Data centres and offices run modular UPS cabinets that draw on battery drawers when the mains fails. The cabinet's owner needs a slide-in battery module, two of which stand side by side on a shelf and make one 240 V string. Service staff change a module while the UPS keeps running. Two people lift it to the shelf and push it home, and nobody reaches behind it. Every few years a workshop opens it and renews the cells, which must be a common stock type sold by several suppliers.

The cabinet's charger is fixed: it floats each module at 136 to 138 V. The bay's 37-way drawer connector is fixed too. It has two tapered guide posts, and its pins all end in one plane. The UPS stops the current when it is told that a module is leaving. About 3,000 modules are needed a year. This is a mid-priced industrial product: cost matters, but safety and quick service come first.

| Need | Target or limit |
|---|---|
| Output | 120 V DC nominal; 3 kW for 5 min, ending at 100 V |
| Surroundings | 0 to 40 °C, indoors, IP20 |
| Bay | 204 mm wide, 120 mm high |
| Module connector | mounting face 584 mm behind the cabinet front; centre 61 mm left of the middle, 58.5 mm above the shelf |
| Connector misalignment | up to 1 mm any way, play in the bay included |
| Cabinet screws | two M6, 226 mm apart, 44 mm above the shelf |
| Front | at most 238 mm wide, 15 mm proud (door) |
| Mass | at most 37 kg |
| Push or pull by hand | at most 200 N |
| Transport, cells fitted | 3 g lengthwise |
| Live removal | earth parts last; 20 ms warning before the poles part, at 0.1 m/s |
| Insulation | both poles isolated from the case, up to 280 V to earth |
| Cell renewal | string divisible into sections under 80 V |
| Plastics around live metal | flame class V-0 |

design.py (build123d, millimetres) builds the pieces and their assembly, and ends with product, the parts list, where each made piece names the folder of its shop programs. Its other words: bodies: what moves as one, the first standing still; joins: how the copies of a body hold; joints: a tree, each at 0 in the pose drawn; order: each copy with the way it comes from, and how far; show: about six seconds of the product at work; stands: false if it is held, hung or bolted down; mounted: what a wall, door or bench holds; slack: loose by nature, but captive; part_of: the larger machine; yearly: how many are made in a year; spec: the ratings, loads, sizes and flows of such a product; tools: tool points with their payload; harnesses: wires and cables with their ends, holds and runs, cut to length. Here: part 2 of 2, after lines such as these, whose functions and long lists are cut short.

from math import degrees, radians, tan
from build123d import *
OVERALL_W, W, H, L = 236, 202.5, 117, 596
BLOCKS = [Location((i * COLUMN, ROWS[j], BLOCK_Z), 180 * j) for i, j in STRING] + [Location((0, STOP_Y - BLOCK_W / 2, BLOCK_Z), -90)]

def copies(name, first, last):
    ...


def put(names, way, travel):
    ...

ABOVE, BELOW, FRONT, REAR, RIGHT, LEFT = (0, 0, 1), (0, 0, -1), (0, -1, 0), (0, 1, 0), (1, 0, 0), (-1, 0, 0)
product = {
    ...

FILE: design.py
    "order": [
        {"group": "bulkhead", "steps": [{"put": ["Bulkhead-1"]}, put(["Earth stud-1", *copies("Insulator stud", 1, 2), *copies("Clinch nut", 1, 4)], BELOW, 20)]},
        {"group": "connector", "steps": [{"put": ["Contact retainer-1"]}, put(copies("Socket contact", 1, 3) + copies("Signal contact", 1, 4), REAR, 30),
                                         put("Connector housing-1", REAR, 30)]},
        {"group": "rear", "steps": [{"put": ["Rear panel-1"]}, put(copies("Connector bracket", 1, 2), FRONT, 20), put("@connector", REAR, 30),
                                    put(copies("Float screw", 1, 2), REAR, 30), put(copies("Lock nut", 2, 3), FRONT, 30)]},
        {"group": "stop", "steps": [{"put": ["Block stop-1"]}, put("Top pad-10", BELOW, 20)]},
        *[{"group": f"bar {n}", "steps": [{"put": [f"Hold-down bar-{n}"]}, put(copies("Top pad", 3 * n - 2, 3 * n), BELOW, 20)]} for n in (1, 2, 3)],
        {"group": "lid", "steps": [{"put": ["Lid-1"]}, put("Lid liner-1", BELOW, 20)]},
        {"put": ["Tray-1"]},
        put("@bulkhead", REAR, 120),
        put("Front pull-1", ABOVE, H),
        put(copies("Insulator", 1, 2), ABOVE, H),
        put("Tray liner-1", ABOVE, H),
        # the outer blocks of a row go down clear of the rims and slide outward
        *[{"put": [f"Battery block-{n}"], "path": [[-BLOCKS[n - 1].position.X / 6, 0, 0], [0, 0, H]]} for n in (3, 5, 2, 6, 1, 9)],
        *[put(f"Battery block-{n}", ABOVE, H) for n in (4, 7, 8, 10)],
        put("@stop", ABOVE, H),
        put(copies("Stop bolt", 1, 4), ABOVE, H),
        put("@rear", REAR, 40),
        put(copies("Case screw", 1, 2), RIGHT, 20),
        put(copies("Case screw", 3, 4), LEFT, 20),
        put("Thermistor-1", ABOVE, 30),
        put("Fuse-1", ABOVE, H),
        put(["Spring washer-1", *copies("Conical washer", 1, 2)], ABOVE, 20),
        put(["Lock nut-1", *copies("Terminal screw", 1, 2)], ABOVE, 20),
        *[put(f"@bar {n}", ABOVE, H) for n in (1, 2, 3)],
        put(copies("Case screw", 13, 15), RIGHT, 20),
        put(copies("Case screw", 16, 18), LEFT, 20),
        put("@lid", ABOVE, 40),
        put(copies("Case screw", 5, 8), RIGHT, 20),
        put(copies("Case screw", 9, 12), LEFT, 20),
    ],
}
